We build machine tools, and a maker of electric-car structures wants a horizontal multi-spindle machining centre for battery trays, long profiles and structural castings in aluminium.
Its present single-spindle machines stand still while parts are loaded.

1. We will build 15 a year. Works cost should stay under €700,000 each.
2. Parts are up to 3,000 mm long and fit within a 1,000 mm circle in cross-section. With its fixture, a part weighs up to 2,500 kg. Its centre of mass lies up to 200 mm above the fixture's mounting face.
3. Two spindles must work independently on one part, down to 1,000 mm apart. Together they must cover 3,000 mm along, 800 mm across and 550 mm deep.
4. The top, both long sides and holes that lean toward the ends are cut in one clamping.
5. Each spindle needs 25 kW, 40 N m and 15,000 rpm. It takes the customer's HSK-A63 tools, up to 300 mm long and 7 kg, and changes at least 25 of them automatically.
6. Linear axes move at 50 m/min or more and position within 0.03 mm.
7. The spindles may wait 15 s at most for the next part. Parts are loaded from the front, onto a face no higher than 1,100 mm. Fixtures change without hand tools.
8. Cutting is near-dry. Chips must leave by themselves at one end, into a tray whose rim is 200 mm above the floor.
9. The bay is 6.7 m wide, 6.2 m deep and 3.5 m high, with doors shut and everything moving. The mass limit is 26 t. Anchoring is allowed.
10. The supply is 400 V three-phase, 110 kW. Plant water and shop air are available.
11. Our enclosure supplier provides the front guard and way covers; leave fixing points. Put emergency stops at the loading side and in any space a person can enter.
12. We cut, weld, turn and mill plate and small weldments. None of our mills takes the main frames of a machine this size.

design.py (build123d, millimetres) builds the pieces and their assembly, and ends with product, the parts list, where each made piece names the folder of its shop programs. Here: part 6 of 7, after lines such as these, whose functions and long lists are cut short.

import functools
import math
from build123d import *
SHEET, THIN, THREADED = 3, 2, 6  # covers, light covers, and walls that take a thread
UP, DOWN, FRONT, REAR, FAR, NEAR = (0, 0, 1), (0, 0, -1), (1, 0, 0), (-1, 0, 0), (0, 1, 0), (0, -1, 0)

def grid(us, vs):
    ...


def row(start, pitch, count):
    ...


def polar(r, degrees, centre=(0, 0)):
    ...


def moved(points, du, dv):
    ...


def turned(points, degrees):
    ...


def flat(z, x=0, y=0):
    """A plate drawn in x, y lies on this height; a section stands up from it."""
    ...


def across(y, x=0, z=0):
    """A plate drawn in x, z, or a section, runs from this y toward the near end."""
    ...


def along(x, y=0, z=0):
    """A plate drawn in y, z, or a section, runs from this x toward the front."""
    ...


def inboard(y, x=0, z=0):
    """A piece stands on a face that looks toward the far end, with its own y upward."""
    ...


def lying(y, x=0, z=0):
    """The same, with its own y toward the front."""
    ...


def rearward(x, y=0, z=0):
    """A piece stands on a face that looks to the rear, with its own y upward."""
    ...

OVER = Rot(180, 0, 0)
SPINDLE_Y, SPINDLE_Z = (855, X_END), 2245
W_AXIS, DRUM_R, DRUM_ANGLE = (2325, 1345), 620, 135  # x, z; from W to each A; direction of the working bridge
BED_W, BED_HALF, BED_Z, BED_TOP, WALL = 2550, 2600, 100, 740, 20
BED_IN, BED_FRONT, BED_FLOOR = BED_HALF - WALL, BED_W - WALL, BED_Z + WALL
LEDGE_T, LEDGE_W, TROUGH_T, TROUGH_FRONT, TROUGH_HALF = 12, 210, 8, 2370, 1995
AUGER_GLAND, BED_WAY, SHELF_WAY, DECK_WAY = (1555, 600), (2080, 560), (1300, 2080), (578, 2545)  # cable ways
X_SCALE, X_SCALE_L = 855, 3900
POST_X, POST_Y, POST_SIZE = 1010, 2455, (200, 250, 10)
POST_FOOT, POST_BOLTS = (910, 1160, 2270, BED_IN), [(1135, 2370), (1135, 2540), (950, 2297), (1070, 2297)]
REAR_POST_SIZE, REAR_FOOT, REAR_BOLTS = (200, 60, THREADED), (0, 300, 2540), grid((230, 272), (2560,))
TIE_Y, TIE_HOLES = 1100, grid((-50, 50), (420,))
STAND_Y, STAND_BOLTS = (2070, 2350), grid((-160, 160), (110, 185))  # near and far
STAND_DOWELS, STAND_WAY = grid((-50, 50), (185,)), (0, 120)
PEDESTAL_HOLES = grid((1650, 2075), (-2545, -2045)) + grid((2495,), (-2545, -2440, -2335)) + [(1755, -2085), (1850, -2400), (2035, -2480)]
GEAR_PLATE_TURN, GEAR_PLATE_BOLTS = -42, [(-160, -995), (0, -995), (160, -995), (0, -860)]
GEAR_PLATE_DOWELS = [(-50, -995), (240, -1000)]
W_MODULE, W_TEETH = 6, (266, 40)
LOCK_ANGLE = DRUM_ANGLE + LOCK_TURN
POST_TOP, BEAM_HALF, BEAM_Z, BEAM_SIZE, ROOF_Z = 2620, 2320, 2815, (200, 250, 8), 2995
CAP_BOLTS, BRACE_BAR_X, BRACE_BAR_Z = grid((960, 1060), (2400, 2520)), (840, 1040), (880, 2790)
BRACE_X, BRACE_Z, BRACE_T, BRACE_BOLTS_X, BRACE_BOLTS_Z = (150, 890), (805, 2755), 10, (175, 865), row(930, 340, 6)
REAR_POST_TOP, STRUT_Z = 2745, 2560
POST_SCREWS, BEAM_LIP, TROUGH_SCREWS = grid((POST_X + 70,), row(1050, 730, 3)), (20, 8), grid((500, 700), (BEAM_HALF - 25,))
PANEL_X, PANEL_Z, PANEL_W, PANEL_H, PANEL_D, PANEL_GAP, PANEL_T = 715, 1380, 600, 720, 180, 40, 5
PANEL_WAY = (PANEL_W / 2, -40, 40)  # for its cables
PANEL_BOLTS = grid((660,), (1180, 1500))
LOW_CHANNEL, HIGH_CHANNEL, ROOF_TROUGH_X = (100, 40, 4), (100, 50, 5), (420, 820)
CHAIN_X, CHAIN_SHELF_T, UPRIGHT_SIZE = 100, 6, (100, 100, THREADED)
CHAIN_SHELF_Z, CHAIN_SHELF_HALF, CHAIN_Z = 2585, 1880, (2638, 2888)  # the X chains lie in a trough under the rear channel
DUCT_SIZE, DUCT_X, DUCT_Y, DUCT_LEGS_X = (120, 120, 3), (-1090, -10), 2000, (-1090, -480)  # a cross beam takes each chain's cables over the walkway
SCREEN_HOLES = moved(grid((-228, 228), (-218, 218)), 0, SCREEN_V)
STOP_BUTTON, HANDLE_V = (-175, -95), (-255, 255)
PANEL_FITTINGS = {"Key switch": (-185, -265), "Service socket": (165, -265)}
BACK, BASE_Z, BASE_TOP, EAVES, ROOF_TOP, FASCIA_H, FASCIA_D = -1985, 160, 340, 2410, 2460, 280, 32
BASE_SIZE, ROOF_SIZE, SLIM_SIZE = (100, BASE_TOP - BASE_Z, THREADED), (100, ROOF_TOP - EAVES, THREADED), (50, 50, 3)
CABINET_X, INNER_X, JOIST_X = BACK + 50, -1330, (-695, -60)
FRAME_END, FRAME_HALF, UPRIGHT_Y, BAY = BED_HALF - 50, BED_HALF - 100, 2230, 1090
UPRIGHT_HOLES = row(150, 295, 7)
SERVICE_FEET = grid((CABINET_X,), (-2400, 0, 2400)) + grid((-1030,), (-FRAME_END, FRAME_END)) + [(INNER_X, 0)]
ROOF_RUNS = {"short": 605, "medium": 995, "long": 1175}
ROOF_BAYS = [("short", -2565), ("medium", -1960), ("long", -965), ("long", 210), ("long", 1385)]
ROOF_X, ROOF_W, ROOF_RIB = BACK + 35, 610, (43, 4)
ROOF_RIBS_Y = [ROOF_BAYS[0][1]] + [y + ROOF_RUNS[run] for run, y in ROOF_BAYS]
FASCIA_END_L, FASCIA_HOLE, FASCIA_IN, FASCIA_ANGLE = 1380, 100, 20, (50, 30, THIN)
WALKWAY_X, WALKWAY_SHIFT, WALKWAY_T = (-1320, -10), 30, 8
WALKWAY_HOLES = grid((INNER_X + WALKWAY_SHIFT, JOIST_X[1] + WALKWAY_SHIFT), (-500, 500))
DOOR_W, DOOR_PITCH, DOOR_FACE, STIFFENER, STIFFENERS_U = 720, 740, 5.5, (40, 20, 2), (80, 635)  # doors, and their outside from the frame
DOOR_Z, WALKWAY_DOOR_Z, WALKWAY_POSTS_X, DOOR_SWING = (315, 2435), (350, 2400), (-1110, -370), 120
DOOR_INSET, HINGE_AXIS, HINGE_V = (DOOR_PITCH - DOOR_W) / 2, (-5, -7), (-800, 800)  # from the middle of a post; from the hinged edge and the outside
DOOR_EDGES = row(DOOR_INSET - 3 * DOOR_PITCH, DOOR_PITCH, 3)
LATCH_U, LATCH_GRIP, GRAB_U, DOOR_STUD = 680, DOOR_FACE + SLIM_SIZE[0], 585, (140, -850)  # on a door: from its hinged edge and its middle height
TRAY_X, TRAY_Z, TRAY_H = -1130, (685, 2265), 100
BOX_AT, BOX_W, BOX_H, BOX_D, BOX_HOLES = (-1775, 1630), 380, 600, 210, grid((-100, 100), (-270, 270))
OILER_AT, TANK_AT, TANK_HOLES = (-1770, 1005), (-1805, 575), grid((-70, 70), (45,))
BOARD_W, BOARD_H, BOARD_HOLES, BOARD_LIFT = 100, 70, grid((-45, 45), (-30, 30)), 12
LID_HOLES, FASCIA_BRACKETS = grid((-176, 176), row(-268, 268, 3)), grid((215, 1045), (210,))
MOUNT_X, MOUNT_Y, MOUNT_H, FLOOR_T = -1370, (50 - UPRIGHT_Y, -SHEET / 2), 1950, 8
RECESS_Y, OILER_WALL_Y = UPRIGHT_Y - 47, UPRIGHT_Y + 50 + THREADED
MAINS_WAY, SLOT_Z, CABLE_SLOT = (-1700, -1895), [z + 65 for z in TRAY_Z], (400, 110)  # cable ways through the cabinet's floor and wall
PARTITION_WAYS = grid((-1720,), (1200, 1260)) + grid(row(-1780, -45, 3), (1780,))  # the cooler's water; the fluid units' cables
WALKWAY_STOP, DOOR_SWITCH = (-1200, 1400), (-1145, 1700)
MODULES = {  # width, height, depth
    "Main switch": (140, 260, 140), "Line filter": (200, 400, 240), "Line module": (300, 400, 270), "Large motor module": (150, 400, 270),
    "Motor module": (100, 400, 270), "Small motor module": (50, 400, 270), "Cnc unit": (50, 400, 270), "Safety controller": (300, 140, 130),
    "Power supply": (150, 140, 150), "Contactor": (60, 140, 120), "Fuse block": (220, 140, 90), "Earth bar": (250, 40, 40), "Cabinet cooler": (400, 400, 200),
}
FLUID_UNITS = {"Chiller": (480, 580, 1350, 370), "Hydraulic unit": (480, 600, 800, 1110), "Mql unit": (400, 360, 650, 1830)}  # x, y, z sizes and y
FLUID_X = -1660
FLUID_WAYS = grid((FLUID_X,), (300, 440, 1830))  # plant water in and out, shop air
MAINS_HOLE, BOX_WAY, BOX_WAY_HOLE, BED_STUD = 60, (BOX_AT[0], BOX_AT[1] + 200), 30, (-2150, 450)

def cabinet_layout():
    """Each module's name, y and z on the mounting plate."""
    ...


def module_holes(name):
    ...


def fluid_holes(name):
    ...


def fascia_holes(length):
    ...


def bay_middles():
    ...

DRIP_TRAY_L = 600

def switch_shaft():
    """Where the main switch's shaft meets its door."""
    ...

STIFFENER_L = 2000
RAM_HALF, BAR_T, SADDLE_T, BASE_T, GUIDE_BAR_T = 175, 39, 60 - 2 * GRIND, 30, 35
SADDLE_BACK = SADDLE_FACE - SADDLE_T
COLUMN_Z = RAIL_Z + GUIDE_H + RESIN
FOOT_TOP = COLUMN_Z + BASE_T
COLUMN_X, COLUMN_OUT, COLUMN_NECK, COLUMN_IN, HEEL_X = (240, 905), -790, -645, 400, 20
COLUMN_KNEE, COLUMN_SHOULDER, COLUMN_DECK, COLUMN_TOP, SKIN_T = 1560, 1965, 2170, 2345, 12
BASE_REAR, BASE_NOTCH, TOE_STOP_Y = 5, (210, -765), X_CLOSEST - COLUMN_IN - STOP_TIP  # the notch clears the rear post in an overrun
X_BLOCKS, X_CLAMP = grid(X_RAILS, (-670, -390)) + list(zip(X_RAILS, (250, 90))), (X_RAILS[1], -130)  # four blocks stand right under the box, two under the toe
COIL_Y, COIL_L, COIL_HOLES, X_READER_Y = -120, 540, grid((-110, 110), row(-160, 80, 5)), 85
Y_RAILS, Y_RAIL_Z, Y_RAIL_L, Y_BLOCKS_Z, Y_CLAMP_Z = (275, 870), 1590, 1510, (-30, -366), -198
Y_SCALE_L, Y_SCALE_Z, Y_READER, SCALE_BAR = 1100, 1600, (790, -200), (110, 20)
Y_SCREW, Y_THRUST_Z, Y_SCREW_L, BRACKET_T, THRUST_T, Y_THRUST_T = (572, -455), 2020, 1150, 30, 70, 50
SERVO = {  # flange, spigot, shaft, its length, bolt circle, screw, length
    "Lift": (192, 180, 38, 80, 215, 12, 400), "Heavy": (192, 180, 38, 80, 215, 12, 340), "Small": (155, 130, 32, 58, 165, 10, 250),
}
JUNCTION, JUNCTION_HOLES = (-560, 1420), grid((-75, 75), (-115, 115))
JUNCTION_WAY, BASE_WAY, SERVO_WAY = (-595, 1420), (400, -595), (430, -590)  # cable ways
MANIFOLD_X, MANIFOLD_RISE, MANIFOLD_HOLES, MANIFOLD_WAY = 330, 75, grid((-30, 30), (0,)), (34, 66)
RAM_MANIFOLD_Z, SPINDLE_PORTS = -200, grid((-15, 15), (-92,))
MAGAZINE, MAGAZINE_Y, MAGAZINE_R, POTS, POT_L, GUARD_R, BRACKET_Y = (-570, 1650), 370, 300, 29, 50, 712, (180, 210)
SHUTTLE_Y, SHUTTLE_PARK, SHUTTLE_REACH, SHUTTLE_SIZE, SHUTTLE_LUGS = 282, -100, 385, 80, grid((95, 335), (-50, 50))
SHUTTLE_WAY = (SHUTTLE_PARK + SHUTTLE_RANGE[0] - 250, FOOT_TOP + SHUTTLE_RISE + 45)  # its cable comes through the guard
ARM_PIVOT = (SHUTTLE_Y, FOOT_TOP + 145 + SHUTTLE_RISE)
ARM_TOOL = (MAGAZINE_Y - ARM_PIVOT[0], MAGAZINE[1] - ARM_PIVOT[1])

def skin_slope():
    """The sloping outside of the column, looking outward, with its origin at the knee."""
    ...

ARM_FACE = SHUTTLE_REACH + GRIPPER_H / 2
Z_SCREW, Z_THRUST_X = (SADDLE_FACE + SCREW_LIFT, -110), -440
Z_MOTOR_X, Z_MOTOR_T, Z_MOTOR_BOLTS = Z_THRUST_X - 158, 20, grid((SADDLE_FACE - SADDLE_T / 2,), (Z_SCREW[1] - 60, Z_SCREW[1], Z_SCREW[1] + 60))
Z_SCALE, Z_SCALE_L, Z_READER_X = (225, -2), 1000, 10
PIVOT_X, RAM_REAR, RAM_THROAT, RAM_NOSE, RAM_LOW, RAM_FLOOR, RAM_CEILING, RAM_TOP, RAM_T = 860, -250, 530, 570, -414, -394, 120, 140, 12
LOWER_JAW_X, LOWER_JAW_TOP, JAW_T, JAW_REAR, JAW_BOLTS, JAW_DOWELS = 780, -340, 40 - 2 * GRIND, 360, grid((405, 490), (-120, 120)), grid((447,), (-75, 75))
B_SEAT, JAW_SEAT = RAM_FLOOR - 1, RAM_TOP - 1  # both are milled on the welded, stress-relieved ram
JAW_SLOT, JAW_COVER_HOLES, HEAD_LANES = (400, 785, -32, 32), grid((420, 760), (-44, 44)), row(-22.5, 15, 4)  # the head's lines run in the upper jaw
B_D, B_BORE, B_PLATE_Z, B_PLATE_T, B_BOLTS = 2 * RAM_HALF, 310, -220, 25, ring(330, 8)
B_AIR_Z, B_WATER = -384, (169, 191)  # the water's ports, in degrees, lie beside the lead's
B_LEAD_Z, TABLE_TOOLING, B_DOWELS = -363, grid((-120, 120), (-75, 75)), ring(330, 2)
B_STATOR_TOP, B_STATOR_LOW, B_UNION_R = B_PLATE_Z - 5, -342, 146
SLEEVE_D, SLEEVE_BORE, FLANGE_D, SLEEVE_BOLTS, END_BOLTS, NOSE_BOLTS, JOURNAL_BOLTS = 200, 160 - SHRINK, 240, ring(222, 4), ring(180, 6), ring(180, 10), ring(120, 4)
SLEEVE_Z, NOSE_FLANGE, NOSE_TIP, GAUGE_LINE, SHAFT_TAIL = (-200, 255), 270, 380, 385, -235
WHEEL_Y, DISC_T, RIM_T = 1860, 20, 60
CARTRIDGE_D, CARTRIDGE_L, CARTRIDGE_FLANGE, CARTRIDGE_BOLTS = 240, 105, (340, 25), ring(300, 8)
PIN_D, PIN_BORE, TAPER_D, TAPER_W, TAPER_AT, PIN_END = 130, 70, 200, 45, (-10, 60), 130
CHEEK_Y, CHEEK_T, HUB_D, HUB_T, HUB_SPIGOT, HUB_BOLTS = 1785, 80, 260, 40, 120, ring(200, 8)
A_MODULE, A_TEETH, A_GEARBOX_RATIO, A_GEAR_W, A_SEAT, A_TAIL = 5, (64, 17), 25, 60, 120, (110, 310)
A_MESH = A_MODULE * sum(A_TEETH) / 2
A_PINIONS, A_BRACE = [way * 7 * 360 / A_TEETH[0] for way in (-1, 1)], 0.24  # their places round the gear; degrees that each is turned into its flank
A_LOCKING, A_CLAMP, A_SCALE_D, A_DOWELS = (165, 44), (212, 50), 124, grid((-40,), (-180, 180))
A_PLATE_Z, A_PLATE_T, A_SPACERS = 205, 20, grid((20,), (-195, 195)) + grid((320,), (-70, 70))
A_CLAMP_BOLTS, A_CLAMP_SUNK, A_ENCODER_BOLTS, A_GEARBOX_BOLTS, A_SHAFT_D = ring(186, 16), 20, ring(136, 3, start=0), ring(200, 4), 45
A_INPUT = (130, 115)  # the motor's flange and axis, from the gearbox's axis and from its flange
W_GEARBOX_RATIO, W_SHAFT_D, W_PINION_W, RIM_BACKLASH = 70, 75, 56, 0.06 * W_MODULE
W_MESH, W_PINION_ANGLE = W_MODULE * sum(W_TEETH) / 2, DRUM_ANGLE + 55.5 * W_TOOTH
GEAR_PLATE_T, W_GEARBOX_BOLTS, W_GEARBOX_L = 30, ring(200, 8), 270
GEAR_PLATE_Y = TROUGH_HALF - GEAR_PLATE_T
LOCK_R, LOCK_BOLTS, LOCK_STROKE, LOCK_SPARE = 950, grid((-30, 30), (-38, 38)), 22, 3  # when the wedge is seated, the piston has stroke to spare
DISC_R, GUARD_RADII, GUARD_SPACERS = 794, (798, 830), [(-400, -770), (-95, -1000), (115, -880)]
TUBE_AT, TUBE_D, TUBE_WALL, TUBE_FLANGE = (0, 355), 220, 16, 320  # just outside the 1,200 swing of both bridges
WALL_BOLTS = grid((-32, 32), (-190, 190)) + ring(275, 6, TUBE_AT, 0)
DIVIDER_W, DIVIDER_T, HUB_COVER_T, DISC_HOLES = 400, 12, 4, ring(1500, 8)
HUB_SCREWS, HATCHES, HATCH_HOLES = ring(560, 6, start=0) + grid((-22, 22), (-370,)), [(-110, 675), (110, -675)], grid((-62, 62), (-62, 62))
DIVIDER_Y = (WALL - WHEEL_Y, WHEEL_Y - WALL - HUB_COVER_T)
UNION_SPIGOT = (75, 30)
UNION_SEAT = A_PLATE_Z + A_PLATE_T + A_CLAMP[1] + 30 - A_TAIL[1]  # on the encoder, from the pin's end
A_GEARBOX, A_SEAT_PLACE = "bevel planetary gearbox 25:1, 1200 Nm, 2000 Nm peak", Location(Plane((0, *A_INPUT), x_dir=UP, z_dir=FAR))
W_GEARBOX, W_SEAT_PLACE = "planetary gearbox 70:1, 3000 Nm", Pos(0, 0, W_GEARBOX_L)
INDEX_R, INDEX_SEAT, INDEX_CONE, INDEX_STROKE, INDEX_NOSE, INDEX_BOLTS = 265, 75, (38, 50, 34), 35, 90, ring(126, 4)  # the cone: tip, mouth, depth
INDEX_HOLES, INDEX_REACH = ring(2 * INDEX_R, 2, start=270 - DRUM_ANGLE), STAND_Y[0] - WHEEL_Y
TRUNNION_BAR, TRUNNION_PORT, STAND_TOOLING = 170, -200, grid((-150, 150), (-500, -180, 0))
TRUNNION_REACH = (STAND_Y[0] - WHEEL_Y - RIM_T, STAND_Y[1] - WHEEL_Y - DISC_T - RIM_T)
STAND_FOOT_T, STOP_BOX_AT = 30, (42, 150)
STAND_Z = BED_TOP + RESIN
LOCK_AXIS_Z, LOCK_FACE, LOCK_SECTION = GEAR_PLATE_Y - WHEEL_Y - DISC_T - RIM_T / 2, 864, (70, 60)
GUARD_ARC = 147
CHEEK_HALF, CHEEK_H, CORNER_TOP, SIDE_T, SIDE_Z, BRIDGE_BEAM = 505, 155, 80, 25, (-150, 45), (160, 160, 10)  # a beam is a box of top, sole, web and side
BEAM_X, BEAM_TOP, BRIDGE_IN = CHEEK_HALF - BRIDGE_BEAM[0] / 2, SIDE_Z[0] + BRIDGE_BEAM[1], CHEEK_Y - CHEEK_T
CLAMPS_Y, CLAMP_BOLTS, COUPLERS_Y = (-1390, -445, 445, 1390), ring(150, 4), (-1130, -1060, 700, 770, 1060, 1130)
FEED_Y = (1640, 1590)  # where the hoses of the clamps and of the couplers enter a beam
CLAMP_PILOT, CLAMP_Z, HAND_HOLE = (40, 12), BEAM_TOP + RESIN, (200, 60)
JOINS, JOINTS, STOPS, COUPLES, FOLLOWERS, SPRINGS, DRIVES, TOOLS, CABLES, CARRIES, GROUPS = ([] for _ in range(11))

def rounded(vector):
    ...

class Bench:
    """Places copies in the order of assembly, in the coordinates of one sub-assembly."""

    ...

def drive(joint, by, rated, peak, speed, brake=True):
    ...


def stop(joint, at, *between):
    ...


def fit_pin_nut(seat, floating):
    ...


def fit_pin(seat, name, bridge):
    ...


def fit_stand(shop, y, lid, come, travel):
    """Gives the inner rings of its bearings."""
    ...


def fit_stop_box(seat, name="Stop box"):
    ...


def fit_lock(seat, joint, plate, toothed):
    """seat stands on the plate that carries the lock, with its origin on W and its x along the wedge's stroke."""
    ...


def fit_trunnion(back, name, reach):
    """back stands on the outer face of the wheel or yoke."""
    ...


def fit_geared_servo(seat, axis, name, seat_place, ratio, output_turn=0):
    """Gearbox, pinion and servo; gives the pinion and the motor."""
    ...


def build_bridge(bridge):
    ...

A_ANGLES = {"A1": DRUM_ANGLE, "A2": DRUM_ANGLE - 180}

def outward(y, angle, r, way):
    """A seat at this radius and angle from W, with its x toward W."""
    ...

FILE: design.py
def build_drum(shop):
    drum = lambda y: across(y, *W_AXIS) * Rot(0, 0, DRUM_ANGLE)
    wheel_back = WHEEL_Y + DISC_T + RIM_T

    far_rings = fit_stand(shop, STAND_Y[1], "Far lid-1", UP, 400)
    plate = shop.at(across(TROUGH_HALF, *W_AXIS) * Rot(0, 0, GEAR_PLATE_TURN))
    gear_plate = plate.put("W gear plate")
    plate.screws(20, 55, GEAR_PLATE_BOLTS, GEAR_PLATE_T)
    plate.dowels(12, 60, GEAR_PLATE_DOWELS, 60 - WALL, [gear_plate, "Far bulkhead-1"])
    w_pinion, w_motor = fit_geared_servo(shop.at(outward(TROUGH_HALF, W_PINION_ANGLE, W_MESH, FAR)), "W", "W", W_SEAT_PLACE, W_GEARBOX_RATIO)

    near = shop.mirror()
    shop.put("Pedestal cover", flat(BED_TOP))
    wheel = shop.aside(body="W")
    rim = wheel.put("Wheel rim", drum(wheel_back))
    face = wheel.at(drum(WHEEL_Y + DISC_T))
    face.put("Wheel disc")
    face.screws(12, 45, DISC_HOLES, DISC_T)
    shaft = fit_trunnion(wheel.at(outward(wheel_back, DRUM_ANGLE, 0, FAR)), "Far trunnion", TRUNNION_REACH[1])
    JOINS.extend([shaft, inner, "press"] for inner in far_rings)
    for name, angle in A_ANGLES.items():
        seat = wheel.at(outward(WHEEL_Y, angle, DRUM_R, FAR))
        pin = fit_pin(seat, "Driven pin", name)
        gear_ = seat.put("A gear", Pos(0, 0, PIN_END), body=name, press=pin)
        seat.put("Locking assembly", Pos(0, 0, PIN_END + A_GEAR_W - A_LOCKING[1]), body=name, clamp=[pin, gear_])
        seat.step([seat.place("Drive spacer", Pos(*at, DISC_T + RIM_T)) for at in A_SPACERS])
        unit, top = seat.aside(), A_PLATE_Z + A_PLATE_T
        drive_plate = unit.put("A drive plate", Pos(0, 0, A_PLATE_Z))
        for side, turn, brace in zip(("left", "right"), A_PINIONS, (-A_BRACE, A_BRACE)):
            place = Pos(*polar(A_MESH, turn), top) * Rot(0, 0, turn - 90)
            pinion, motor = fit_geared_servo(unit.at(place), "A", f"{name} {side}", A_SEAT_PLACE, A_GEARBOX_RATIO, 90 + brace)
            COUPLES.append({"follows": f"{name} {side} pinion", "drive": name, "ratio": A_TEETH[0] / A_TEETH[1], "between": [pinion, gear_]})
        seat.take(unit, "A drive")
        seat.dowels(20, 180, A_DOWELS, top, [drive_plate, rim])
        seat.screws(16, 180, A_SPACERS, top)
        seat.put("A clamp", Pos(0, 0, top))
        seat.screws(10, 50, A_CLAMP_BOLTS, top + A_CLAMP[1] - A_CLAMP_SUNK, sunk=A_CLAMP_SUNK)
        seat.put("A scale ring", Pos(0, 0, top + A_CLAMP[1] + 5), travel=60, body=name, press=pin)
        seat.put("A encoder", Pos(0, 0, top + A_CLAMP[1]))
        seat.step([seat.place("Rotary union", Pos(0, 0, A_TAIL[1]), name, press=pin), seat.place("Rotary union housing", Pos(0, 0, A_TAIL[1]))])
        seat.screws(6, 70, A_ENCODER_BOLTS, A_TAIL[1] + UNION_SEAT + 12)
        seat.joint(name, "hinge", "W", (0, 0, CARTRIDGE_L / 2), DOWN, (-180, 180))
        drive(name, motor, 8000, 12000, 180)  # from its two like motors together
    shop.take(wheel, "wheel", NEAR, 800)
    fit_pin_nut(shop.at(inboard(STAND_Y[1], *W_AXIS), "W"), False)
    fit_lock(shop.at(across(GEAR_PLATE_Y, *W_AXIS) * Rot(0, 0, LOCK_ANGLE)), "far lock", gear_plate, rim)
    shop.joint("W", "hinge", "frame", (W_AXIS[0], STAND_Y[1] + CARTRIDGE_L / 2, W_AXIS[1]), NEAR, (-180, 0), after={"far lock": LOCK_STROKE, "near lock": INDEX_STROKE, "A1": 45, "A2": 45})
    COUPLES.append({"follows": "W pinion", "drive": "W", "ratio": W_TEETH[0] / W_TEETH[1], "between": [w_pinion, rim]})
    drive("W", w_motor, 19500, 26000, 36)

    front, spacers = across(WHEEL_Y + 2, *W_AXIS), turned(GUARD_SPACERS, GEAR_PLATE_TURN)
    shop.at(front).step([shop.at(front).place("Guard spacer", Pos(*at, WHEEL_Y + 2 - GEAR_PLATE_Y)) for at in spacers])
    guard = shop.aside(front)
    ring_ = guard.put("Guard ring", Pos(0, 0, -6))
    guard.put("Pinion cover", weld=ring_)
    bands = [guard.put("Guard band", Pos(0, 0, -91) * Rot(0, 0, start), DOWN, weld=ring_) for start in (-106, GUARD_ARC - 106)]
    guard.put("Guard lug", Pos(0, 0, -86), FAR, weld=bands[1])
    shop.take(guard, "wheel guard", NEAR)
    shop.at(front).screws(12, 130, spacers, 6, singly=True)

    turning = shop.at(body="W")
    face = turning.at(drum(WHEEL_Y))
    face.step([face.place("Hub cover"), *(face.place("Wheel hatch", Pos(*at, 0)) for at in HATCHES)])
    face.screws(6, 12, HUB_SCREWS + [hole for at in HATCHES for hole in moved(HATCH_HOLES, *at)], HUB_COVER_T, button=True, singly=True)
    wall, across_wall = turning.aside(), Vector(polar(1, DRUM_ANGLE)[0], 0, polar(1, DRUM_ANGLE)[1])
    sheet = wall.put("Divider", Location(Plane(Vector(W_AXIS[0], 0, W_AXIS[1]) - across_wall * DIVIDER_T / 2, x_dir=Vector(FAR).cross(across_wall), z_dir=across_wall)))
    tube = wall.put("Torque tube", drum(DIVIDER_Y[1]) * Pos(*TUBE_AT, 0), DOWN, weld=sheet)
    wall.put("Divider foot", drum(WHEEL_Y - HUB_COVER_T), FAR, weld=[sheet, tube])
    wall.put("Near divider foot", drum(DIVIDER_Y[0]), NEAR, weld=[sheet, tube])
    turning.take(wall, "divider", NEAR)
    turning.at(drum(WHEEL_Y - HUB_COVER_T)).screws(16, 80, WALL_BOLTS, WALL, singly=True)
    centres = {name: Pos(polar(DRUM_R, angle, W_AXIS)[0], 0, polar(DRUM_R, angle, W_AXIS)[1]) for name, angle in A_ANGLES.items()}
    for name, centre in centres.items():
        bridge = shop.aside(centre, name)
        TOOLS.append({"on": build_bridge(bridge), "at": bridge.point((0, 0, 60)), "payload_kg": 3000})
        shop.take(bridge, "bridge", NEAR)
        shop.at(centre * inboard(BRIDGE_IN), name).screws(16, 110, HUB_BOLTS, 0, DOWN)

    yoke = turning.aside()
    link = yoke.put("Yoke", drum(-WHEEL_Y))
    bushes = yoke.step([yoke.place("Index bush", drum(-WHEEL_Y) * Pos(*at, 0), press=link) for at in INDEX_HOLES], NEAR, 80)
    shaft = fit_trunnion(yoke.at(outward(-WHEEL_Y - RIM_T, DRUM_ANGLE, 0, NEAR)), "Near trunnion", TRUNNION_REACH[0])
    for name, angle in A_ANGLES.items():
        fit_pin(yoke.at(outward(-WHEEL_Y, angle, DRUM_R, NEAR)), "Idle pin", name)
    turning.take(yoke, "yoke", path=[(0, -22, 0), (0, 0, 2000)])
    turning.at(drum(-WHEEL_Y)).screws(16, 80, WALL_BOLTS, RIM_T, singly=True)
    for name, centre in centres.items():
        shop.mirror().at(centre * inboard(BRIDGE_IN), name).screws(16, 110, HUB_BOLTS, 0, DOWN)
    JOINS.extend([shaft, inner, "press"] for inner in fit_stand(near, STAND_Y[0], "Near lid-1", FAR, 600))
    fit_pin_nut(near.at(inboard(STAND_Y[0], *W_AXIS), "W"), True)
    seat = near.at(inboard(STAND_Y[0] + RIM_T, W_AXIS[0], W_AXIS[1] - INDEX_R))
    index = seat.step([seat.place("Index cylinder"), seat.place("Index bolt", body="near lock")], travel=300)
    seat.screws(12, 45, INDEX_BOLTS, 20, singly=True)
    seat.joint("near lock", "slide", "frame", (0, 0, -100), UP, (0, INDEX_STROKE))
    stop("near lock", 0, index[1], bushes[0])
    stop("near lock", INDEX_STROKE, index[1], index[0])
    drive("near lock", index, 9000, 20000, 50, False)
    shop.screws(6, 12, PEDESTAL_HOLES, BED_TOP + SHEET, button=True)


def build_portal(shop):
    for end in shop.both_ends():
        post = end.aside()
        foot = post.put("Post foot", flat(BED_TOP))
        tube = post.put("Front post", flat(BED_TOP + WALL, POST_X, POST_Y), weld=foot)
        post.put("Post cap", flat(POST_TOP), weld=tube)
        post.put("Brace bar", across(BED_HALF), FAR, weld=tube)
        post.at(across(POST_Y + POST_SIZE[1] / 2)).screws(6, 12, POST_SCREWS, 0, DOWN, True)
        end.take(post, "post", FAR)
        end.screws(16, 50, POST_BOLTS, BED_TOP + WALL, singly=True)
    top = shop.aside()
    beam = top.put("Top beam", across(BEAM_HALF, POST_X, BEAM_Z))
    for z in (-105, 105):
        top.put("Beam lip", flat(BEAM_Z + z - BEAM_LIP[1] / 2, POST_X + BEAM_SIZE[0] / 2), FRONT, weld=beam)
    flanges, posts = [], []
    for end in top.both_ends():
        gable = end.put("Gable", across(BEAM_HALF + WALL), FAR, weld=beam)
        end.put("Beam seat", flat(POST_TOP + WALL), FAR, weld=gable)
        strut = end.put("Gable strut", across(REAR_FOOT[2], 145, STRUT_Z), FAR, weld=gable)
        posts.append(end.put("Rear post", flat(BED_TOP + WALL, REAR_POST_SIZE[0] / 2, BED_HALF - REAR_POST_SIZE[1] / 2), FAR, weld=strut))
        end.put("Rear post foot", flat(BED_TOP), DOWN, weld=posts[-1])
        gusset = end.put("Roof gusset", across(BEAM_HALF + 15), weld=gable)
        flanges.append(end.put("Gusset flange", flat(ROOF_Z - 10), weld=gusset))
    back = Rot(0, 0, 90)
    sections = (("Roof channel", ROOF_TROUGH_X[0], LOW_CHANNEL), ("Chain channel", ROOF_TROUGH_X[1] + HIGH_CHANNEL[1], HIGH_CHANNEL), ("Roof channel", 950, LOW_CHANNEL))
    channels = [top.put(name, across(BEAM_HALF, x, ROOF_Z + size[0] / 2) * back, weld=flanges) for name, x, size in sections]
    top.put("Chain trough floor", flat(ROOF_Z), weld=channels[:2])
    for end in top.both_ends():
        end.screws(10, 30, TROUGH_SCREWS, ROOF_Z + CHAIN_SHELF_T)
    rear = top.put("Rear channel", across(BED_IN, CHAIN_X - 50, REAR_POST_TOP + LOW_CHANNEL[0] / 2) * back, weld=posts)
    top.put("Chain shelf", across(0, CHAIN_X - 50 - CHAIN_SHELF_T, CHAIN_SHELF_Z), DOWN, weld=rear)
    shop.take(top, "portal top", path=[(0, 0, 200), (-60, 0, 0), (0, 0, 2400)])
    for end in shop.both_ends():
        end.screws(16, 50, CAP_BOLTS, POST_TOP + 2 * WALL)
        end.screws(16, 50, REAR_BOLTS, BED_TOP + WALL)
        brace = end.at(across(BED_HALF + BRACE_T))
        brace.put("Cross brace", come=DOWN)
        for x, length in zip(BRACE_BOLTS_X, (BRACE_T + REAR_POST_SIZE[1], 30)):  # the rear post has a thread in both its walls
            brace.screws(12, length, grid((x,), BRACE_BOLTS_Z), 0, DOWN)

    face = -BED_HALF - BRACE_T
    panel = shop.aside()
    box = panel.at(along(PANEL_X - PANEL_D, face - PANEL_GAP - PANEL_W / 2, PANEL_Z))
    rear = box.put("Panel back")
    hinge_side = box.put("Panel hinge shell", Pos(0, 0, SHEET), weld=rear)
    handle_side = box.put("Panel handle shell", Pos(0, 0, SHEET) * Rot(0, 0, 180), weld=[rear, hinge_side])
    box.put("Panel front", Pos(0, 0, PANEL_D - PANEL_T), weld=[hinge_side, handle_side])
    panel.put("Panel bracket", across(face), FAR, weld=hinge_side)
    box.at(Pos(0, 0, SHEET) * along(*PANEL_WAY)).put("Mains grommet", travel=20, press=hinge_side)
    handle = panel.at(across(face - PANEL_GAP - PANEL_W, PANEL_X - PANEL_D + SHEET + 70, PANEL_Z))
    handle.put("Panel handle")
    for v in HANDLE_V:  # in through the screen's opening
        handle.screws(6, 12, [(0, v)], -SHEET, DOWN, path=[(0, 0, -PANEL_W / 2), (0, -v, 0), (300, 0, 0)])
    fascia_ = box.at(Pos(0, 0, PANEL_D))
    for name, at in PANEL_FITTINGS.items():
        fascia_.put(name, Pos(*at, 0))
        fascia_.put("Panel nut", Pos(*at, -PANEL_T - 6), path=[(0, 0, -45), (0, 300, 0), (0, 0, 150)])
    control = fascia_.put("Control unit")
    fascia_.screws(6, 12, SCREEN_HOLES, 6, button=True)
    for name, at in (("Control screen", (0, 0)), ("Control keys", (0, 0)), ("Stop collar", STOP_BUTTON)):
        fascia_.put(name, Pos(*at, 8), glue=control)
    fascia_.put("Stop button", Pos(*STOP_BUTTON, 8))
    shop.take(panel, "panel", NEAR)
    shop.at(across(-BED_HALF)).screws(10, 30, PANEL_BOLTS, 0, DOWN)


def fit_door(seat, name, post, stud=False):
    """seat lies on the door's outside, at the middle of its hinged edge; post carries its hinges."""
    swing = f"door {sum(joint['name'].startswith('door') for joint in JOINTS) + 1}"
    turn, door = swing.replace("door", "latch"), seat.aside(body=swing)
    sheet = door.put(name)
    for u in STIFFENERS_U:
        door.put("Door stiffener", across(STIFFENER_L / 2, u, THIN + STIFFENER[1] / 2), weld=sheet)
    if stud:
        door.put("Earth stud", Pos(*DOOR_STUD, THIN), weld=sheet)
    latch = door.at(Pos(LATCH_U, 0, 0))
    housing, tongue = latch.step([latch.place("Latch housing", Rot(0, 0, 45), weld=sheet), latch.place("Latch tongue", body=turn)], travel=30)
    door.put("Panel handle", Pos(GRAB_U, 0, 0) * OVER, DOWN)
    door.screws(6, 12, grid((GRAB_U,), HANDLE_V), THIN)
    if name == "Switch door":
        door.put("Panel nut", Pos(*switch_shaft(), THIN), travel=30, weld=sheet)
    seat.take(door, "door", path=[(-22, 0, 0), (0, 0, -300)])
    for v in HINGE_V:
        hinge = seat.at(lying(v, *HINGE_AXIS))
        fixed, _ = seat.step([hinge.place("Hinge post", weld=post), hinge.place("Hinge leaf", body=swing, weld=sheet)], DOWN, 60)
    if name != "Walkway door":  # after all welding
        seat.put("Door gasket", Pos(0, 0, THIN), travel=20, body=swing, glue=sheet)
    if name == "Switch door":
        seat.put("Main switch handle", Pos(*switch_shaft(), 0) * OVER, DOWN, 40, body=swing)
    hinge.joint(swing, "hinge", "frame", (0, 0, 0), UP, (0, DOOR_SWING), after={turn: 90}, holds_by="hand")
    latch.joint(turn, "hinge", swing, (0, 0, 30), UP, (0, 90), holds_by=[tongue, housing])
    stop(swing, DOOR_SWING, sheet, fixed)
    for end in (0, 90):
        stop(turn, end, tongue, housing)


def build_service_frame(shop):
    frame, middle, roof = shop.aside(), (BASE_Z + BASE_TOP) / 2, (EAVES + ROOF_TOP) / 2
    far_beam = frame.put("Base end beam", along(BACK, FRAME_END, middle))
    beams = [frame.put("Base joist", across(FRAME_HALF, x, middle), weld=far_beam) for x in (CABINET_X, INNER_X, *JOIST_X)]
    end_beams = [far_beam, frame.put("Base end beam", along(BACK, -FRAME_END, middle), weld=beams)]
    uprights, sills = [], []
    for end, end_beam in zip(frame.both_ends(), end_beams):
        sills.append([end.put("Base sill", along(x + 50, UPRIGHT_Y - 30, middle), weld=beams[k:k + 2]) for k, x in ((1, INNER_X), (2, JOIST_X[0]))])
        seats = ((CABINET_X, UPRIGHT_Y, beams[0]), (INNER_X, UPRIGHT_Y, beams[1]), (INNER_X, FRAME_END, end_beam))
        uprights.append([end.put("Upright", flat(BASE_TOP, x, y) * Rot(0, 0, 180), weld=under) for x, y, under in seats] + [end.put("Slim upright", flat(BASE_TOP, -25, BED_HALF - 25), weld=end_beam)])
        end.put("Tie plate", along(-10, TIE_Y), weld=beams[3])
    for x, y in SERVICE_FEET:
        frame.put("Foot pad", flat(BASE_Z - 30, x, y), DOWN, weld=end_beams[y < 0] if abs(y) == FRAME_END else beams[x == INNER_X])
    floors = [frame.put(name, flat(BASE_TOP), weld=beams[:2]) for name in ("Cabinet floor", "Fluid floor")]
    door_posts = [frame.put("Slim upright", flat(BASE_TOP, BACK + SLIM_SIZE[0] / 2, y), weld=beams[0]) for y in row(-2 * DOOR_PITCH, DOOR_PITCH, 5)]
    partition = frame.put("Partition", across(SHEET / 2), weld=[*floors, door_posts[2]])
    end_walls = [end.put("Lubricator wall", across(OILER_WALL_Y), weld=posts[:2]) for end, posts in zip(frame.both_ends(), uprights)]
    roof_beams = [frame.put("Roof beam", across(FRAME_HALF, x, roof), weld=[posts[k] for posts in uprights] + (door_posts if k == 0 else [])) for k, x in enumerate((CABINET_X, INNER_X))]
    plate = frame.put("Mounting plate", along(MOUNT_X), REAR, 200, weld=[partition, uprights[1][1], roof_beams[1]])
    walls = [frame.put("Inner wall", along(INNER_X, y), FRONT, weld=[beams[1], roof_beams[1]]) for y in bay_middles()]
    recess = frame.put("Recess wall", across(SHEET - RECESS_Y), FRONT, weld=sills[1])
    doorway = frame.put("Doorway wall", across(RECESS_Y + SHEET), FRONT, weld=sills[0])
    doorway_posts = [frame.put("Slim upright", flat(BASE_TOP, x, RECESS_Y + SHEET + SLIM_SIZE[0] / 2), weld=[doorway, sill]) for x, sill in zip(WALKWAY_POSTS_X, sills[0])]
    for end, posts, behind, under in zip(frame.both_ends(), uprights, (walls[2:], walls[:2]), ([doorway, *doorway_posts], [recess])):
        header = end.put("Recess header", along(INNER_X + 50, RECESS_Y + 18, roof), weld=[roof_beams[1], *under])
        legs = [end.put("Cross beam leg", along(x), weld=header) for x in DUCT_LEGS_X]
        end.put("Cross beam", along(DUCT_X[0], DUCT_Y, CHAIN_Z[0]), weld=legs)
        end.put("Roof end beam", along(BACK, FRAME_END, roof), weld=[*roof_beams, *posts[2:]])
        for z in TRAY_Z:
            end.put("Cable tray", across(2 * BAY - 5, 0, z), FRONT, weld=behind)
    frame.put("Box grommet", inboard(THREADED - OILER_WALL_Y, *BOX_WAY), FAR, 20, press=end_walls[1])
    for at in PARTITION_WAYS:
        frame.put("Box grommet", inboard(SHEET / 2, *at), FAR, 20, press=partition)
    for at in [MAINS_WAY] + FLUID_WAYS:
        frame.put("Mains grommet", flat(BASE_TOP, *at) * OVER, DOWN, 20, press=floors[at[1] > 0])
    pan = frame.at(flat(BASE_TOP, BACK, -OILER_WALL_Y - FASCIA_H))
    tray = pan.put("Drip tray", weld=end_beams[1])
    pan.step([pan.place("Fascia cap", along(x), weld=tray) for x in (0, DRIP_TRAY_L - THIN)], travel=50)
    sheet = frame.put("Roof", flat(ROOF_TOP, ROOF_X), weld=roof_beams)
    for y in ROOF_RIBS_Y:
        frame.put("Roof rib", lying(y - ROOF_RIB[1] / 2, ROOF_X, ROOF_TOP + THIN), weld=sheet)

    for (y, wall), z in grid(list(zip(bay_middles(), walls)), SLOT_Z):
        frame.put("Slot grommet", along(INNER_X + SHEET, y, z), FRONT, 60, press=[wall, plate] if y < 0 else wall)
    frame.step([frame.place("Levelling foot", flat(0, *at)) for at in SERVICE_FEET], DOWN, 100)
    for end in frame.both_ends():
        side = end.at(along(INNER_X + 50))
        side.put("Side wall", come=FRONT)
        side.screws(6, 12, grid((UPRIGHT_Y, FRAME_END), [BASE_TOP + z for z in UPRIGHT_HOLES]), SHEET, button=True)
    short = ROOF_RUNS["short"]
    fascias = [(frame.at(along(BACK, y, ROOF_TOP)), f"{run.capitalize()} fascia", ROOF_RUNS[run]) for run, y in ROOF_BAYS[:4]]
    fascias += [(end.at(across(BED_HALF, BACK + short, ROOF_TOP)), "End fascia", FASCIA_END_L) for end in frame.both_ends()]
    for seat, name, length in fascias + [(frame.mirror().at(across(BED_HALF, BACK, ROOF_TOP)), "Short fascia", short)]:
        panel = seat.aside()
        sheet = panel.put(name)
        panel.step([panel.place("Fascia cap", along(x), weld=sheet) for x in (0, length - THIN)], travel=50)
        for u, v in FASCIA_BRACKETS * (name == "End fascia"):
            panel.put("Fascia bracket", Pos(u + FASCIA_ANGLE[0] / 2, v, THIN) * Rot(0, 0, 180), travel=50, weld=sheet)
        seat.take(panel, "fascia", FAR)
        seat.at(lying(2, 0, FASCIA_IN)).screws(6, 12, grid((0,), fascia_holes(length)), 0, button=True)
    for y in bay_middles():
        frame.put("Walkway", flat(BASE_TOP, 0, y), travel=200)
        frame.screws(6, 20, moved(WALKWAY_HOLES, 0, y), BASE_TOP + WALKWAY_T, path=[(0, 0, 200), (1400, 0, 0)])
    for name, y, z in cabinet_layout():
        seat = frame.at(rearward(MOUNT_X, y, z))
        seat.put(name, travel=700)
        seat.screws(6, 12, module_holes(name), 3)
    for name, size in FLUID_UNITS.items():
        seat = frame.at(flat(BASE_TOP + FLOOR_T, FLUID_X, size[3]))
        seat.put(name, come=REAR, travel=700)
        seat.screws(8, 25, fluid_holes(name), 5)
    for half, posts in ((frame, [uprights[1][0], *door_posts[:3]]), (frame.mirror(), [uprights[0][0], *door_posts[:1:-1]])):
        for k, y in list(enumerate(DOOR_EDGES))[::-1]:
            seat = half.at(along(BACK - DOOR_FACE, y, sum(DOOR_Z) / 2))
            fit_door(seat, "Cabinet door" if k or half.mirrored else "Switch door", posts[k], not half.mirrored)
    face = RECESS_Y + SHEET + SLIM_SIZE[0] + DOOR_FACE
    fit_door(frame.mirror().at(inboard(-face, WALKWAY_POSTS_X[1] - DOOR_INSET, sum(WALKWAY_DOOR_Z) / 2)), "Walkway door", doorway_posts[1])
    for name, at in (("Stop box", WALKWAY_STOP), ("Door switch", DOOR_SWITCH)):
        fit_stop_box(frame.at(across(RECESS_Y - SHEET, *at)), name)
    wall = -OILER_WALL_Y
    for name, at in (("Lubricant tank", TANK_AT), ("Lubrication pump", OILER_AT)):
        seat = frame.at(across(wall, *at))
        seat.put(name)
        seat.screws(6, 12, TANK_HOLES, 4)
    box = frame.at(across(wall, *BOX_AT))
    box.put("Wall box")
    box.screws(6, 12, BOX_HOLES, 3)
    box.put("Sensor board", Pos(0, 0, 3 + BOARD_LIFT))
    box.screws(3, 8, BOARD_HOLES, 3 + BOARD_LIFT + 1.6)
    box.put("Wall box cover", Pos(0, 0, BOX_D - 12))
    box.screws(6, 12, LID_HOLES, BOX_D - 7)
    shop.take(frame, "service frame", REAR, 1400)
    for end in shop.both_ends():
        end.at(along(-10, TIE_Y)).screws(12, 30, TIE_HOLES, 0, DOWN, path=[(0, 0, -60), (40 - TIE_Y, 0, 0), (0, 3000, 0)])

def cable(d, finish, corners, r=0):
    """A cable through corners (body, point), bent to r or to a little over three diameters; a run between two bodies is the one that flexes."""
    points = [point for _, point in corners]
    ways, runs = [(b - a).normalized() for a, b in zip(points, points[1:])], [(b - a).length for a, b in zip(points, points[1:])]
    reach = [0] + [(r or 3.2 * d) * math.tan(math.radians(u.get_angle(v)) / 2) for u, v in zip(ways, ways[1:])] + [0]
    share = [min(1, (run - 1) / max(a + b, 1)) for run, a, b in zip(runs, reach, reach[1:])]
    through = [(*corners[0], ways[0])]
    for k, ((body, point), u, v) in enumerate(zip(corners[1:], ways, ways[1:])):
        back = reach[k + 1] * min(share[k:k + 2])
        through += [(body, point - u * back, u), (body, point + v * back, v)] if back > 1 else [(body, point, u)]
    through.append((*corners[-1], ways[-1]))
    CABLES.append({"d": d, "finish": finish, "through": [[body, [round(c, 1) for c in point], rounded(way)] for body, point, way in through]})


def lane(corners, offset):
    """The corners of a cable that runs beside the middle line of its bundle."""
    points, offset = [point for _, point in corners], Vector(offset)
    ways = [(b - a).normalized() for a, b in zip(points, points[1:])]
    result = []
    for (body, point), u, v in zip(corners, ways[:1] + ways, ways + ways[-1:]):
        lean = offset.dot(v) / (1 + u.dot(v))
        result.append((body, point + offset - u * lean))
        offset -= (u + v) * lean
    return result


def socket(name, k=0, du=0, dv=0):
    """A socket on the front of a cabinet module."""
    y, z = [(y, z) for each, y, z in cabinet_layout() if each == name][k]
    return Vector(MOUNT_X - MODULES[name][2], y + du, z + dv)


def from_cabinet(shop, start, run, x):
    """From a socket, or the top of a fluid unit, across its half of the cabinet at x to the start of a run."""
    first = run[0][1]
    rise = 1900 if first.Z > SLOT_Z[1] - 100 else start.Z + 120
    head = (start, (x, start.Y, start.Z)) if start.Y < 0 else (start, (start.X, start.Y, rise), (x, first.Y, rise))
    return shop.corners(*head, (x, first.Y, first.Z)) + run[1:]


def unit_top(name, dy=0):
    return Vector(FLUID_X, FLUID_UNITS[name][3] + dy, BASE_TOP + FLOOR_T + FLUID_UNITS[name][2])


POWER, SIGNAL, HOSE, EARTH = "light grey rubber", "#b8c8b8 rubber", "white rubber", "#7fae3a rubber"
TRAY_LANE, BUNDLE_PITCH, CHAIN_DROP = -1225, 32, (200, -382)
Y_CHAIN_X = BASE_REAR - 55  # its fixed leg leans out behind the column's base, which the loop passes as the saddle comes down


def column_benches(n):
    column = Bench(f"X{n}", y=SPINDLE_Y[n - 1], mirrored=n == 2)
    return column, *(column.at(Pos(0, 0, SPINDLE_Z), f"{axis}{n}") for axis in "YZ")


def z_chain(saddle, ram, z):
    """Over the saddle, round the loop of the Z chain and onto the ram."""
    return saddle.corners((50, -305, z), (420, -305, z), (420, -115, z)) + ram.corners((RAM_REAR + 30, -115, z))


def x_chain(shop, n, bay, side, layer):
    """One lane from a slot of the cabinet, through the cross beam, along the chain shelf, round its loop and down beside the mast."""
    column, end = column_benches(n)[0], shop.mirror() if n == 1 else shop
    p, q, y, apex = side * BUNDLE_PITCH, layer * BUNDLE_PITCH, bay_middles()[bay], (20, 700)[n - 1]
    x, z, (low, high), (drop_x, drop_y) = TRAY_LANE + q, SLOT_Z[1] - p, CHAIN_Z, CHAIN_DROP
    run = shop.corners((MOUNT_X, y + 2 * q * (3 - 2 * n), z), (x, y + 2 * q * (3 - 2 * n), z))
    run += end.corners((x, DUCT_Y + p, z), (x, DUCT_Y + p, low - q), (CHAIN_X + p, DUCT_Y + p, low - q))
    return run + column.corners((CHAIN_X + p, apex + q, low - q), (CHAIN_X + p, apex + q, high + q), (drop_x + p, drop_y - q, high + q), (drop_x + p, drop_y - q, 2540))


def into_head(ram, head, k):
    """Up through the ram's roof, along the slot of the upper jaw and down into the housing, where a loop pays out as the head swivels."""
    y, way, z = HEAD_LANES[k], -1 if k < 2 else 1, JAW_SEAT + JAW_T / 2
    run = ram.corners((JAW_SLOT[0] + 25, y, 40), (JAW_SLOT[0] + 25, y, z), (PIVOT_X - 105, y, z), (PIVOT_X - 105, y, 118))
    return run + head.corners((-125, way * 60 + 3 * y, 112), (-190, way * 60 + 3 * y, 112))


def wire_column(shop, n):
    column, saddle, ram = column_benches(n)
    box_x, (box_y, box_z) = COLUMN_X[0] - 100, JUNCTION
    slope = Location(skin_slope()) * Pos(MANIFOLD_X, MANIFOLD_RISE, 15)
    for k, source in enumerate(("Chiller", "Mql unit")):
        x, y = MANIFOLD_X - 22 * k, CHAIN_DROP[1] + BUNDLE_PITCH * k
        tail = column.corners((CHAIN_DROP[0] + BUNDLE_PITCH, y, 2640), (x, -440, 2460), (x, -560, 2340), (x, COLUMN_NECK - 14, 2240), (x, COLUMN_NECK - 14, COLUMN_SHOULDER + 10), (slope * Pos(-22 * k, 85, 0)).position)
        cable(20, HOSE, from_cabinet(shop, unit_top(source, 60 * n - 90), x_chain(shop, n, n + 1, 1, -k)[:-1], -1500) + tail, 120)
    lanes = (  # the thickest cables take the outer layer of the loop; the spindle's four single cores bend more tightly
        (24, POWER, socket("Large motor module", n + 1), 1, 1), (25, POWER, socket("Large motor module", n + 3), 0, 1), (18, POWER, socket("Small motor module", n - 1), -1, 1),
        (17, POWER, socket("Motor module", 2 * n - 1), 0, 0), (16, SIGNAL, socket("Cnc unit", 0, 0, 60 * n), -1, 0),
        (30, POWER, socket("Large motor module", n - 1), 0, -1), (15, POWER, socket("Motor module", 2 * n - 2), -1, -1),
    )
    for k, (d, finish, source, side, layer) in enumerate(lanes):
        x, y = CHAIN_DROP[0] + side * BUNDLE_PITCH, CHAIN_DROP[1] - layer * BUNDLE_PITCH
        tail = column.corners((x - 25, y - 28, 2380), (x - 25, y - 28, 1870), (x - 15, y + box_y - CHAIN_DROP[1], 1620), (x - 15, y + box_y - CHAIN_DROP[1], box_z + 100))
        cable(d, finish, from_cabinet(shop, source, x_chain(shop, n, n - 1, side, layer), -1745 - 18 * k) + tail, 4 * d + 25)
    cable(10, POWER, shop.corners(socket("Small motor module", 2, 0, 40 * n), *((-1700, socket("Small motor module", k).Y, 1300 + dv) for k, dv in ((2, 40 * n), (n - 1, -60))), socket("Small motor module", n - 1, 0, -60)))

    # inside the column
    (way_y, way_z), servo_z = JUNCTION_WAY, COLUMN_DECK + BRACKET_T + SERVO["Lift"][6] - 85
    x = BASE_WAY[0] - 10
    cable(24, POWER, column.corners((COLUMN_X[0], way_y, way_z - 15), (x, way_y, way_z - 15), (x, way_y, 765), (x, COIL_Y - COIL_L / 2, 765)), 72)
    x, z, gap = BASE_WAY[0] + 15, COLUMN_Z - 10, (X_BLOCKS[0][1] + X_BLOCKS[1][1]) / 2
    cable(6, SIGNAL, column.corners((COLUMN_X[0], way_y + 22, way_z), (x, way_y + 22, way_z), (x, way_y, z + 100), (x, way_y, z), (x, gap, z), (X_SCALE, gap, z), (X_SCALE, X_READER_Y - 35, z)))
    x, y = SERVO_WAY
    rise = ((x, way_y, way_z + 15), (x, way_y, 1700), (x, y, 1900), (x, y, COLUMN_DECK + 70), (x - 65, Y_SCREW[1], servo_z - 110), (x - 65, Y_SCREW[1], servo_z))
    cable(25, POWER, column.corners((COLUMN_X[0], way_y, way_z + 15), *rise, (Y_SCREW[0] - 126, Y_SCREW[1], servo_z)))

    # Y chain behind the column, Z chain on top of saddle and ram
    y_chain = lambda y, top: column.corners((box_x, y - 190, box_z), (40, y - 190, box_z), (40, y, box_z), (Y_CHAIN_X, y, 1180), (-270, y, 1180)) + saddle.corners((-270, y, top))
    to_ram = lambda y, z, lane_y=0: y_chain(y, z) + z_chain(saddle, ram, z) + ram.corners((RAM_REAR + 30, lane_y, z))
    head = ram.at(Pos(PIVOT_X, 0, 0), f"B{n}")
    cable(30, POWER, to_ram(-430, 278, 75) + ram.corners((300, 75, 278), (600, 0, 278), (PIVOT_X, 0, 278)) + head.corners((0, 0, SLEEVE_BORE / 2)))
    cable(17, POWER, to_ram(-406, 250) + ram.corners((240, 0, 250), (240, 0, B_LEAD_Z), (PIVOT_X - B_BORE / 2, 0, B_LEAD_Z)))
    cable(10, SIGNAL, to_ram(-374, 234) + ram.corners((50, 0, 234), (50, 0, 100), (120, -60, 40)) + into_head(ram, head, 1) + to_release_unit(head, -25))
    cable(6, SIGNAL, to_ram(-364, 222) + ram.corners((100, 0, 222), (100, 0, RAM_LOW - 14), (PIVOT_X, 0, RAM_LOW - 14), (PIVOT_X, 0, B_SEAT)), 21)
    cable(6, SIGNAL, to_ram(-357, 212) + ram.corners((Z_READER_X, 0, 212), (Z_READER_X, 0, Z_SCALE[1]), (Z_READER_X, -RAM_HALF, Z_SCALE[1])), 40)
    y = SADDLE_BACK - 4
    cable(6, SIGNAL, y_chain(-350, 100) + saddle.corners((-150, y, 100), (Y_READER[0], y, 100), (Y_READER[0], y, Y_READER[1] + 35)), 40)
    x, (y, z) = Z_MOTOR_X - SERVO["Small"][6] + 85, Z_SCREW
    cable(15, POWER, y_chain(-388, 60) + saddle.corners((x, -388, 60), (x, y, 60), (x, y, z + 107.5)), 50)

    # magazine and shuttle, round the rear edge of the base
    low = lambda y, x, z: column.corners((box_x, y, box_z - 60), (x, y, box_z - 60), (x, y, z), (x, 60, z))
    (x, z), y, floor = SHUTTLE_WAY, SHUTTLE_Y - 54, FOOT_TOP + 45
    cable(10, POWER, low(-615, 9, floor) + column.corners((MAGAZINE[0], 60, floor), (MAGAZINE[0], 60, MAGAZINE[1] - 57.5)))
    cable(14, POWER, low(-632, 0, floor - 15) + column.corners((x, 60, floor - 15), (x, 60, z), (x, SHUTTLE_Y - 40, z)))
    actuator = column.at(Pos(SHUTTLE_PARK, *ARM_PIVOT), f"shuttle {n}")
    chain = column.corners((x + 30, SHUTTLE_Y - 40, z), (x + 60, y, z), (480, y, z), (480, y, ARM_PIVOT[1]))
    cable(10, POWER, chain + actuator.corners((40, y - SHUTTLE_Y, 0), (0, -38, 0)))


def to_release_unit(head, y):
    x = SLEEVE_Z[0] - 50
    return head.corners((x, y, 112), (x, y, math.sqrt(60 ** 2 - y ** 2)))


def pipe_column(n):
    """The hoses that leave the backs of the two manifolds."""
    column, saddle, ram = column_benches(n)
    manifold = Location(skin_slope()) * Pos(MANIFOLD_X, MANIFOLD_RISE, 0)

    def down(u, v, y, z):
        """From a port, square to the skin as far as y, and down to z."""
        start, way = (manifold * Pos(u, v, 0)).position, -skin_slope().z_dir
        return column.corners(start, start + way * (y - start.Y) / way.Y, (start.X, y, z))

    way_y, way_z = JUNCTION_WAY
    cable(6, SIGNAL, down(9, 25, way_y - 20, way_z) + column.corners((COLUMN_X[0], way_y - 20, way_z)))
    x, y = BASE_WAY
    cable(12, HOSE, down(-8, 18, -650, 1300) + column.corners((x + 2, y - 18, 1000), (x + 2, y - 18, 752), (x + 2, COIL_Y - COIL_L / 2, 752)))  # the coil's water
    cable(6, HOSE, down(9, 13, -670, 1300) + column.corners((x + 2, y + 18, 1100), (x + 2, y + 18, 775), (680, y + 18, 775), (680, X_CLAMP[1], 775), (X_CLAMP[0] - 40, X_CLAMP[1], 775)))
    y = SADDLE_BACK - 8
    cable(6, HOSE, down(9, 2, -692, 1110) + column.corners((35, -692, 1110), (35, y, 1110), (-270, y, 1110)) + saddle.corners((-270, y, 80), (150, y, 80), (150, y, Y_CLAMP_Z), (Y_RAILS[0] - 60, y, Y_CLAMP_Z)))
    cable(6, HOSE, saddle.corners((Y_RAILS[0] + 60, y - 3, Y_CLAMP_Z + 48), (Y_RAILS[1] - 60, y - 3, Y_CLAMP_Z + 48)))

    # the gripper's air: round the base, through the shuttle's chain and up the arm
    y, low, z, (arm_y, arm_z) = SHUTTLE_Y - 54, FOOT_TOP - 12, SHUTTLE_WAY[1] - 12, ARM_PIVOT
    air = down(-9, 0, -692, 1200) + column.corners((-2, -692, 1200), (-2, -692, low), (-2, y, low), (-2, y, z), (495, y, z), (495, y, arm_z + 15))
    air += column.corners((SHUTTLE_PARK + 112, y, arm_z + 15), (SHUTTLE_PARK + 112, arm_y - 20, arm_z + 40), body=f"shuttle {n}")
    arm = column.at(Pos(SHUTTLE_PARK, arm_y, arm_z), f"changer {n}")
    cable(6, HOSE, air + arm.corners((170, 0, 26), (ARM_FACE - 4, 0, 26), (ARM_FACE - 4, 0, ARM_TOOL[1] - 9)))

    # the head's bundle, through the Y and Z chains to the manifold on the ram
    x, y, z = RAM_REAR - 15, -425, 306
    bundle = down(0, -20, -711, 1150) + column.corners((30, -711, 1150), (30, y, 1150), (-300, y, 1150)) + saddle.corners((-300, y, z)) + z_chain(saddle, ram, z)[:-1]
    cable(22, HOSE, bundle + ram.corners((x, -115, z), (x, 0, 100), (x, 0, RAM_MANIFOLD_Z + 85)))
    port = lambda y, v: ram.corners((RAM_REAR, y, RAM_MANIFOLD_Z + v), (RAM_REAR + 60, y, RAM_MANIFOLD_Z + v))
    head, inside = ram.at(Pos(PIVOT_X, 0, 0), f"B{n}"), RAM_REAR + 150
    cable(6, HOSE, port(9, -26) + ram.corners((inside, 60, -335), (300, 60, B_AIR_Z), (450, 0, B_AIR_Z), (PIVOT_X - 140, 0, B_AIR_Z)))
    for y, angle in zip((0, -9), B_WATER):  # the B motor's water, flow and return
        (x, lane_y), union = polar(B_D / 2 + 50, angle, (PIVOT_X, 0)), polar(B_UNION_R + 7, angle, (PIVOT_X, 0))
        cable(10, HOSE, port(y, -22) + ram.corners((inside, lane_y, -260), (350, lane_y, B_LEAD_Z), (x, lane_y, B_LEAD_Z), (*union, B_LEAD_Z)))
    for k, (y, x) in zip((0, 3), SPINDLE_PORTS):  # the spindle's water, flow and return
        feed = port(0.6 * y, -3) + ram.corners((inside, 5 * y, -170), (300, 5 * y, -40)) + into_head(ram, head, k)
        cable(10, HOSE, feed + head.corners((-190, 8.5 * y, -128), (-190, y, -128), (x, y, -128), (x, y, -math.sqrt((SLEEVE_BORE / 2) ** 2 - y ** 2))))
    cable(12, HOSE, port(0, 18) + ram.corners((inside, 40, -120), (300, 40, 10)) + into_head(ram, head, 2) + to_release_unit(head, 25))


def into_bed(shop, end, slot_y, x):
    """Out of the cabinet, along the foot of the walkway's end wall and in through the bed's rear wall as far as x."""
    (way_y, way_z), high, low = BED_WAY, TRAY_Z[0] + 50, BASE_TOP + WALKWAY_T + 37
    run = shop.corners((MOUNT_X, slot_y, high), (TRAY_LANE, slot_y, high))
    return run + end.corners((TRAY_LANE, way_y, high), (-1040, way_y, high), (-1040, way_y, low), (-330, way_y, low), (-150, way_y, way_z), (x, way_y, way_z))


def onto_shelf(shop, end, slot_y, r=0, angle=0):
    """One lane of the bundle that comes up through the bed's shelf."""
    return lane(into_bed(shop, end, slot_y, SHELF_WAY[0]) + end.corners((*SHELF_WAY, 790)), (0, *polar(r, angle)))


def wire_drum(shop):
    bays = bay_middles()
    at = lambda r, angle, y: (polar(r, angle, W_AXIS)[0], y, polar(r, angle, W_AXIS)[1])
    y = TROUGH_HALF + W_GEARBOX_L + SERVO["Heavy"][6] - 85
    run = from_cabinet(shop, socket("Motor module", 4), onto_shelf(shop, shop, bays[1], 14), -1700)
    cable(15, POWER, run + shop.corners(at(W_MESH + 230, W_PINION_ANGLE, y), at(W_MESH + 126, W_PINION_ANGLE, y)))
    y, run = TROUGH_HALF - GEAR_PLATE_T - LOCK_AXIS_Z, from_cabinet(shop, unit_top("Hydraulic unit"), onto_shelf(shop, shop, bays[3] - 100, 27, 36), -1395)
    cable(10, HOSE, run + shop.corners((SHELF_WAY[0], y, 790), (SHELF_WAY[0], y, 600), at(LOCK_R + 130, LOCK_ANGLE, y), at(LOCK_R + 50, LOCK_ANGLE, y)))
    box_x, box_y, box_z = W_AXIS[0] + 140, RIM_T + STOP_BOX_AT[0], STAND_Z + STAND_FOOT_T + STOP_BOX_AT[1] - 36
    run, y = from_cabinet(shop, socket("Safety controller", 0, 40), onto_shelf(shop, shop, bays[1]), -1560), STAND_Y[1]
    cable(6, SIGNAL, run + shop.corners((1230, y + 240, 790), (box_x, y + 240, 790), (box_x, y + box_y, 790), (box_x, y + box_y, box_z)))

    # the near stand's hose and lead come up through the pedestal
    near, x, y = shop.mirror(), W_AXIS[0] + STAND_WAY[0], STAND_Y[0] + STAND_WAY[1]
    run = from_cabinet(shop, unit_top("Hydraulic unit", -60), lane(into_bed(shop, near, bays[2] + 170, x - 300), (0, 18, 16)), -1395)
    cable(10, HOSE, run + near.corners((x - 8, y, BED_WAY[1]), (x - 8, y, W_AXIS[1] - INDEX_R - 47)))
    run = from_cabinet(shop, socket("Safety controller", 0, 20), lane(into_bed(shop, near, bays[0], x - 350), (0, -18, 16)), -1560)
    rise = ((x + 8, y, BED_WAY[1] - 20), (x + 8, y, 815), (x + 8, y + 110, 815), (box_x, y + 110, 815))
    cable(6, SIGNAL, run + near.corners(*rise, (box_x, STAND_Y[0] + box_y, 815), (box_x, STAND_Y[0] + box_y, box_z)))
    for k, (name, angle) in enumerate(A_ANGLES.items()):
        seat, port, top = shop.at(outward(WHEEL_Y, angle, DRUM_R, FAR), "W"), STAND_Y[1] + TRUNNION_PORT - WHEEL_Y, A_PLATE_Z + A_PLATE_T
        reach, union_z, encoder_z = A_MESH + A_INPUT[0] + SERVO["Heavy"][6] - 85, A_TAIL[1] + 40, top + A_CLAMP[1] + 20
        runs = [  # size, finish, source, lane in the bed, place in the trunnion, and the way on; clamps, encoder and both motors
            (10, HOSE, unit_top("Hydraulic unit", 60 + 60 * k), (bays[3] - 100, 27, 108 + 72 * k), (22, -6, 7), ((300, 0, union_z), (47.5, 0, union_z))),
            (8, SIGNAL, socket("Cnc unit", 0, 0, -60 - 40 * k), (bays[1], 27, 252 + 72 * k), (22, 6, 7), ((300, 0, encoder_z), (76, 0, encoder_z))),
        ]
        for j, turn in enumerate(A_PINIONS):
            x, y = polar(reach, turn)
            tail = ((465, 220 * j - 110, 150), (x, y, 150), (x, y, top + A_INPUT[1] - 126))
            runs.append((15, POWER, socket("Motor module", 5 + 2 * k + j), (bays[1], 14, 72 * (1 + 2 * k + j)), (9, 17 * j - 8.5, -7), tail))
        for j, (d, finish, source, way, (off, side, rise), tail) in enumerate(runs):
            (x, _, z), behind = seat.point((DRUM_R - off, side, 0)), 2595 + 17 * k
            run, height = from_cabinet(shop, source, onto_shelf(shop, shop, *way)[:-1], -1395 if finish == HOSE else -1720 - 20 * (4 * k + j)), 752 + 17 * j
            run += shop.corners((run[-1][1].X, run[-1][1].Y, height), (1230, behind, height), (x, behind, height), (x, behind, z))
            cable(d, finish, run + seat.corners((DRUM_R - off, side, port + rise), (465, side, port + rise), *tail))
        cable(6, HOSE, seat.corners((-47.5, 0, union_z), (-140, 0, union_z), (-140, 0, top + 25), (-A_CLAMP[0] / 2, 0, top + 25)))

        # from the union down the pin's bore, and along the inside of each beam to its clamps and couplers
        (x, z), middle = polar(DRUM_R, angle, W_AXIS), BEAM_TOP - BRIDGE_BEAM[1] / 2
        bridge = shop.at(Pos(x, 0, z), name)
        for way, (feed_y, rise, taps, port) in grid((-1, 1), list(zip(FEED_Y, (6, -6), (CLAMPS_Y, COUPLERS_Y), (BEAM_TOP - CLAMP_PILOT[1], BEAM_TOP - 10)))):
            x, low = way * BEAM_X, middle + 2 * rise - 12
            feed = ((12 * way, WHEEL_Y + A_TAIL[1] - UNION_SPIGOT[1], rise), (12 * way, feed_y, rise), (200 * way, feed_y, middle), (x - 60 * way, feed_y, middle), (x, feed_y, low))
            cable(8, HOSE, bridge.corners(*feed, (x, taps[0], low), (x, taps[0], port)))
            for y in taps[1:]:
                cable(8, HOSE, bridge.corners((x, y, low), (x, y, port)))
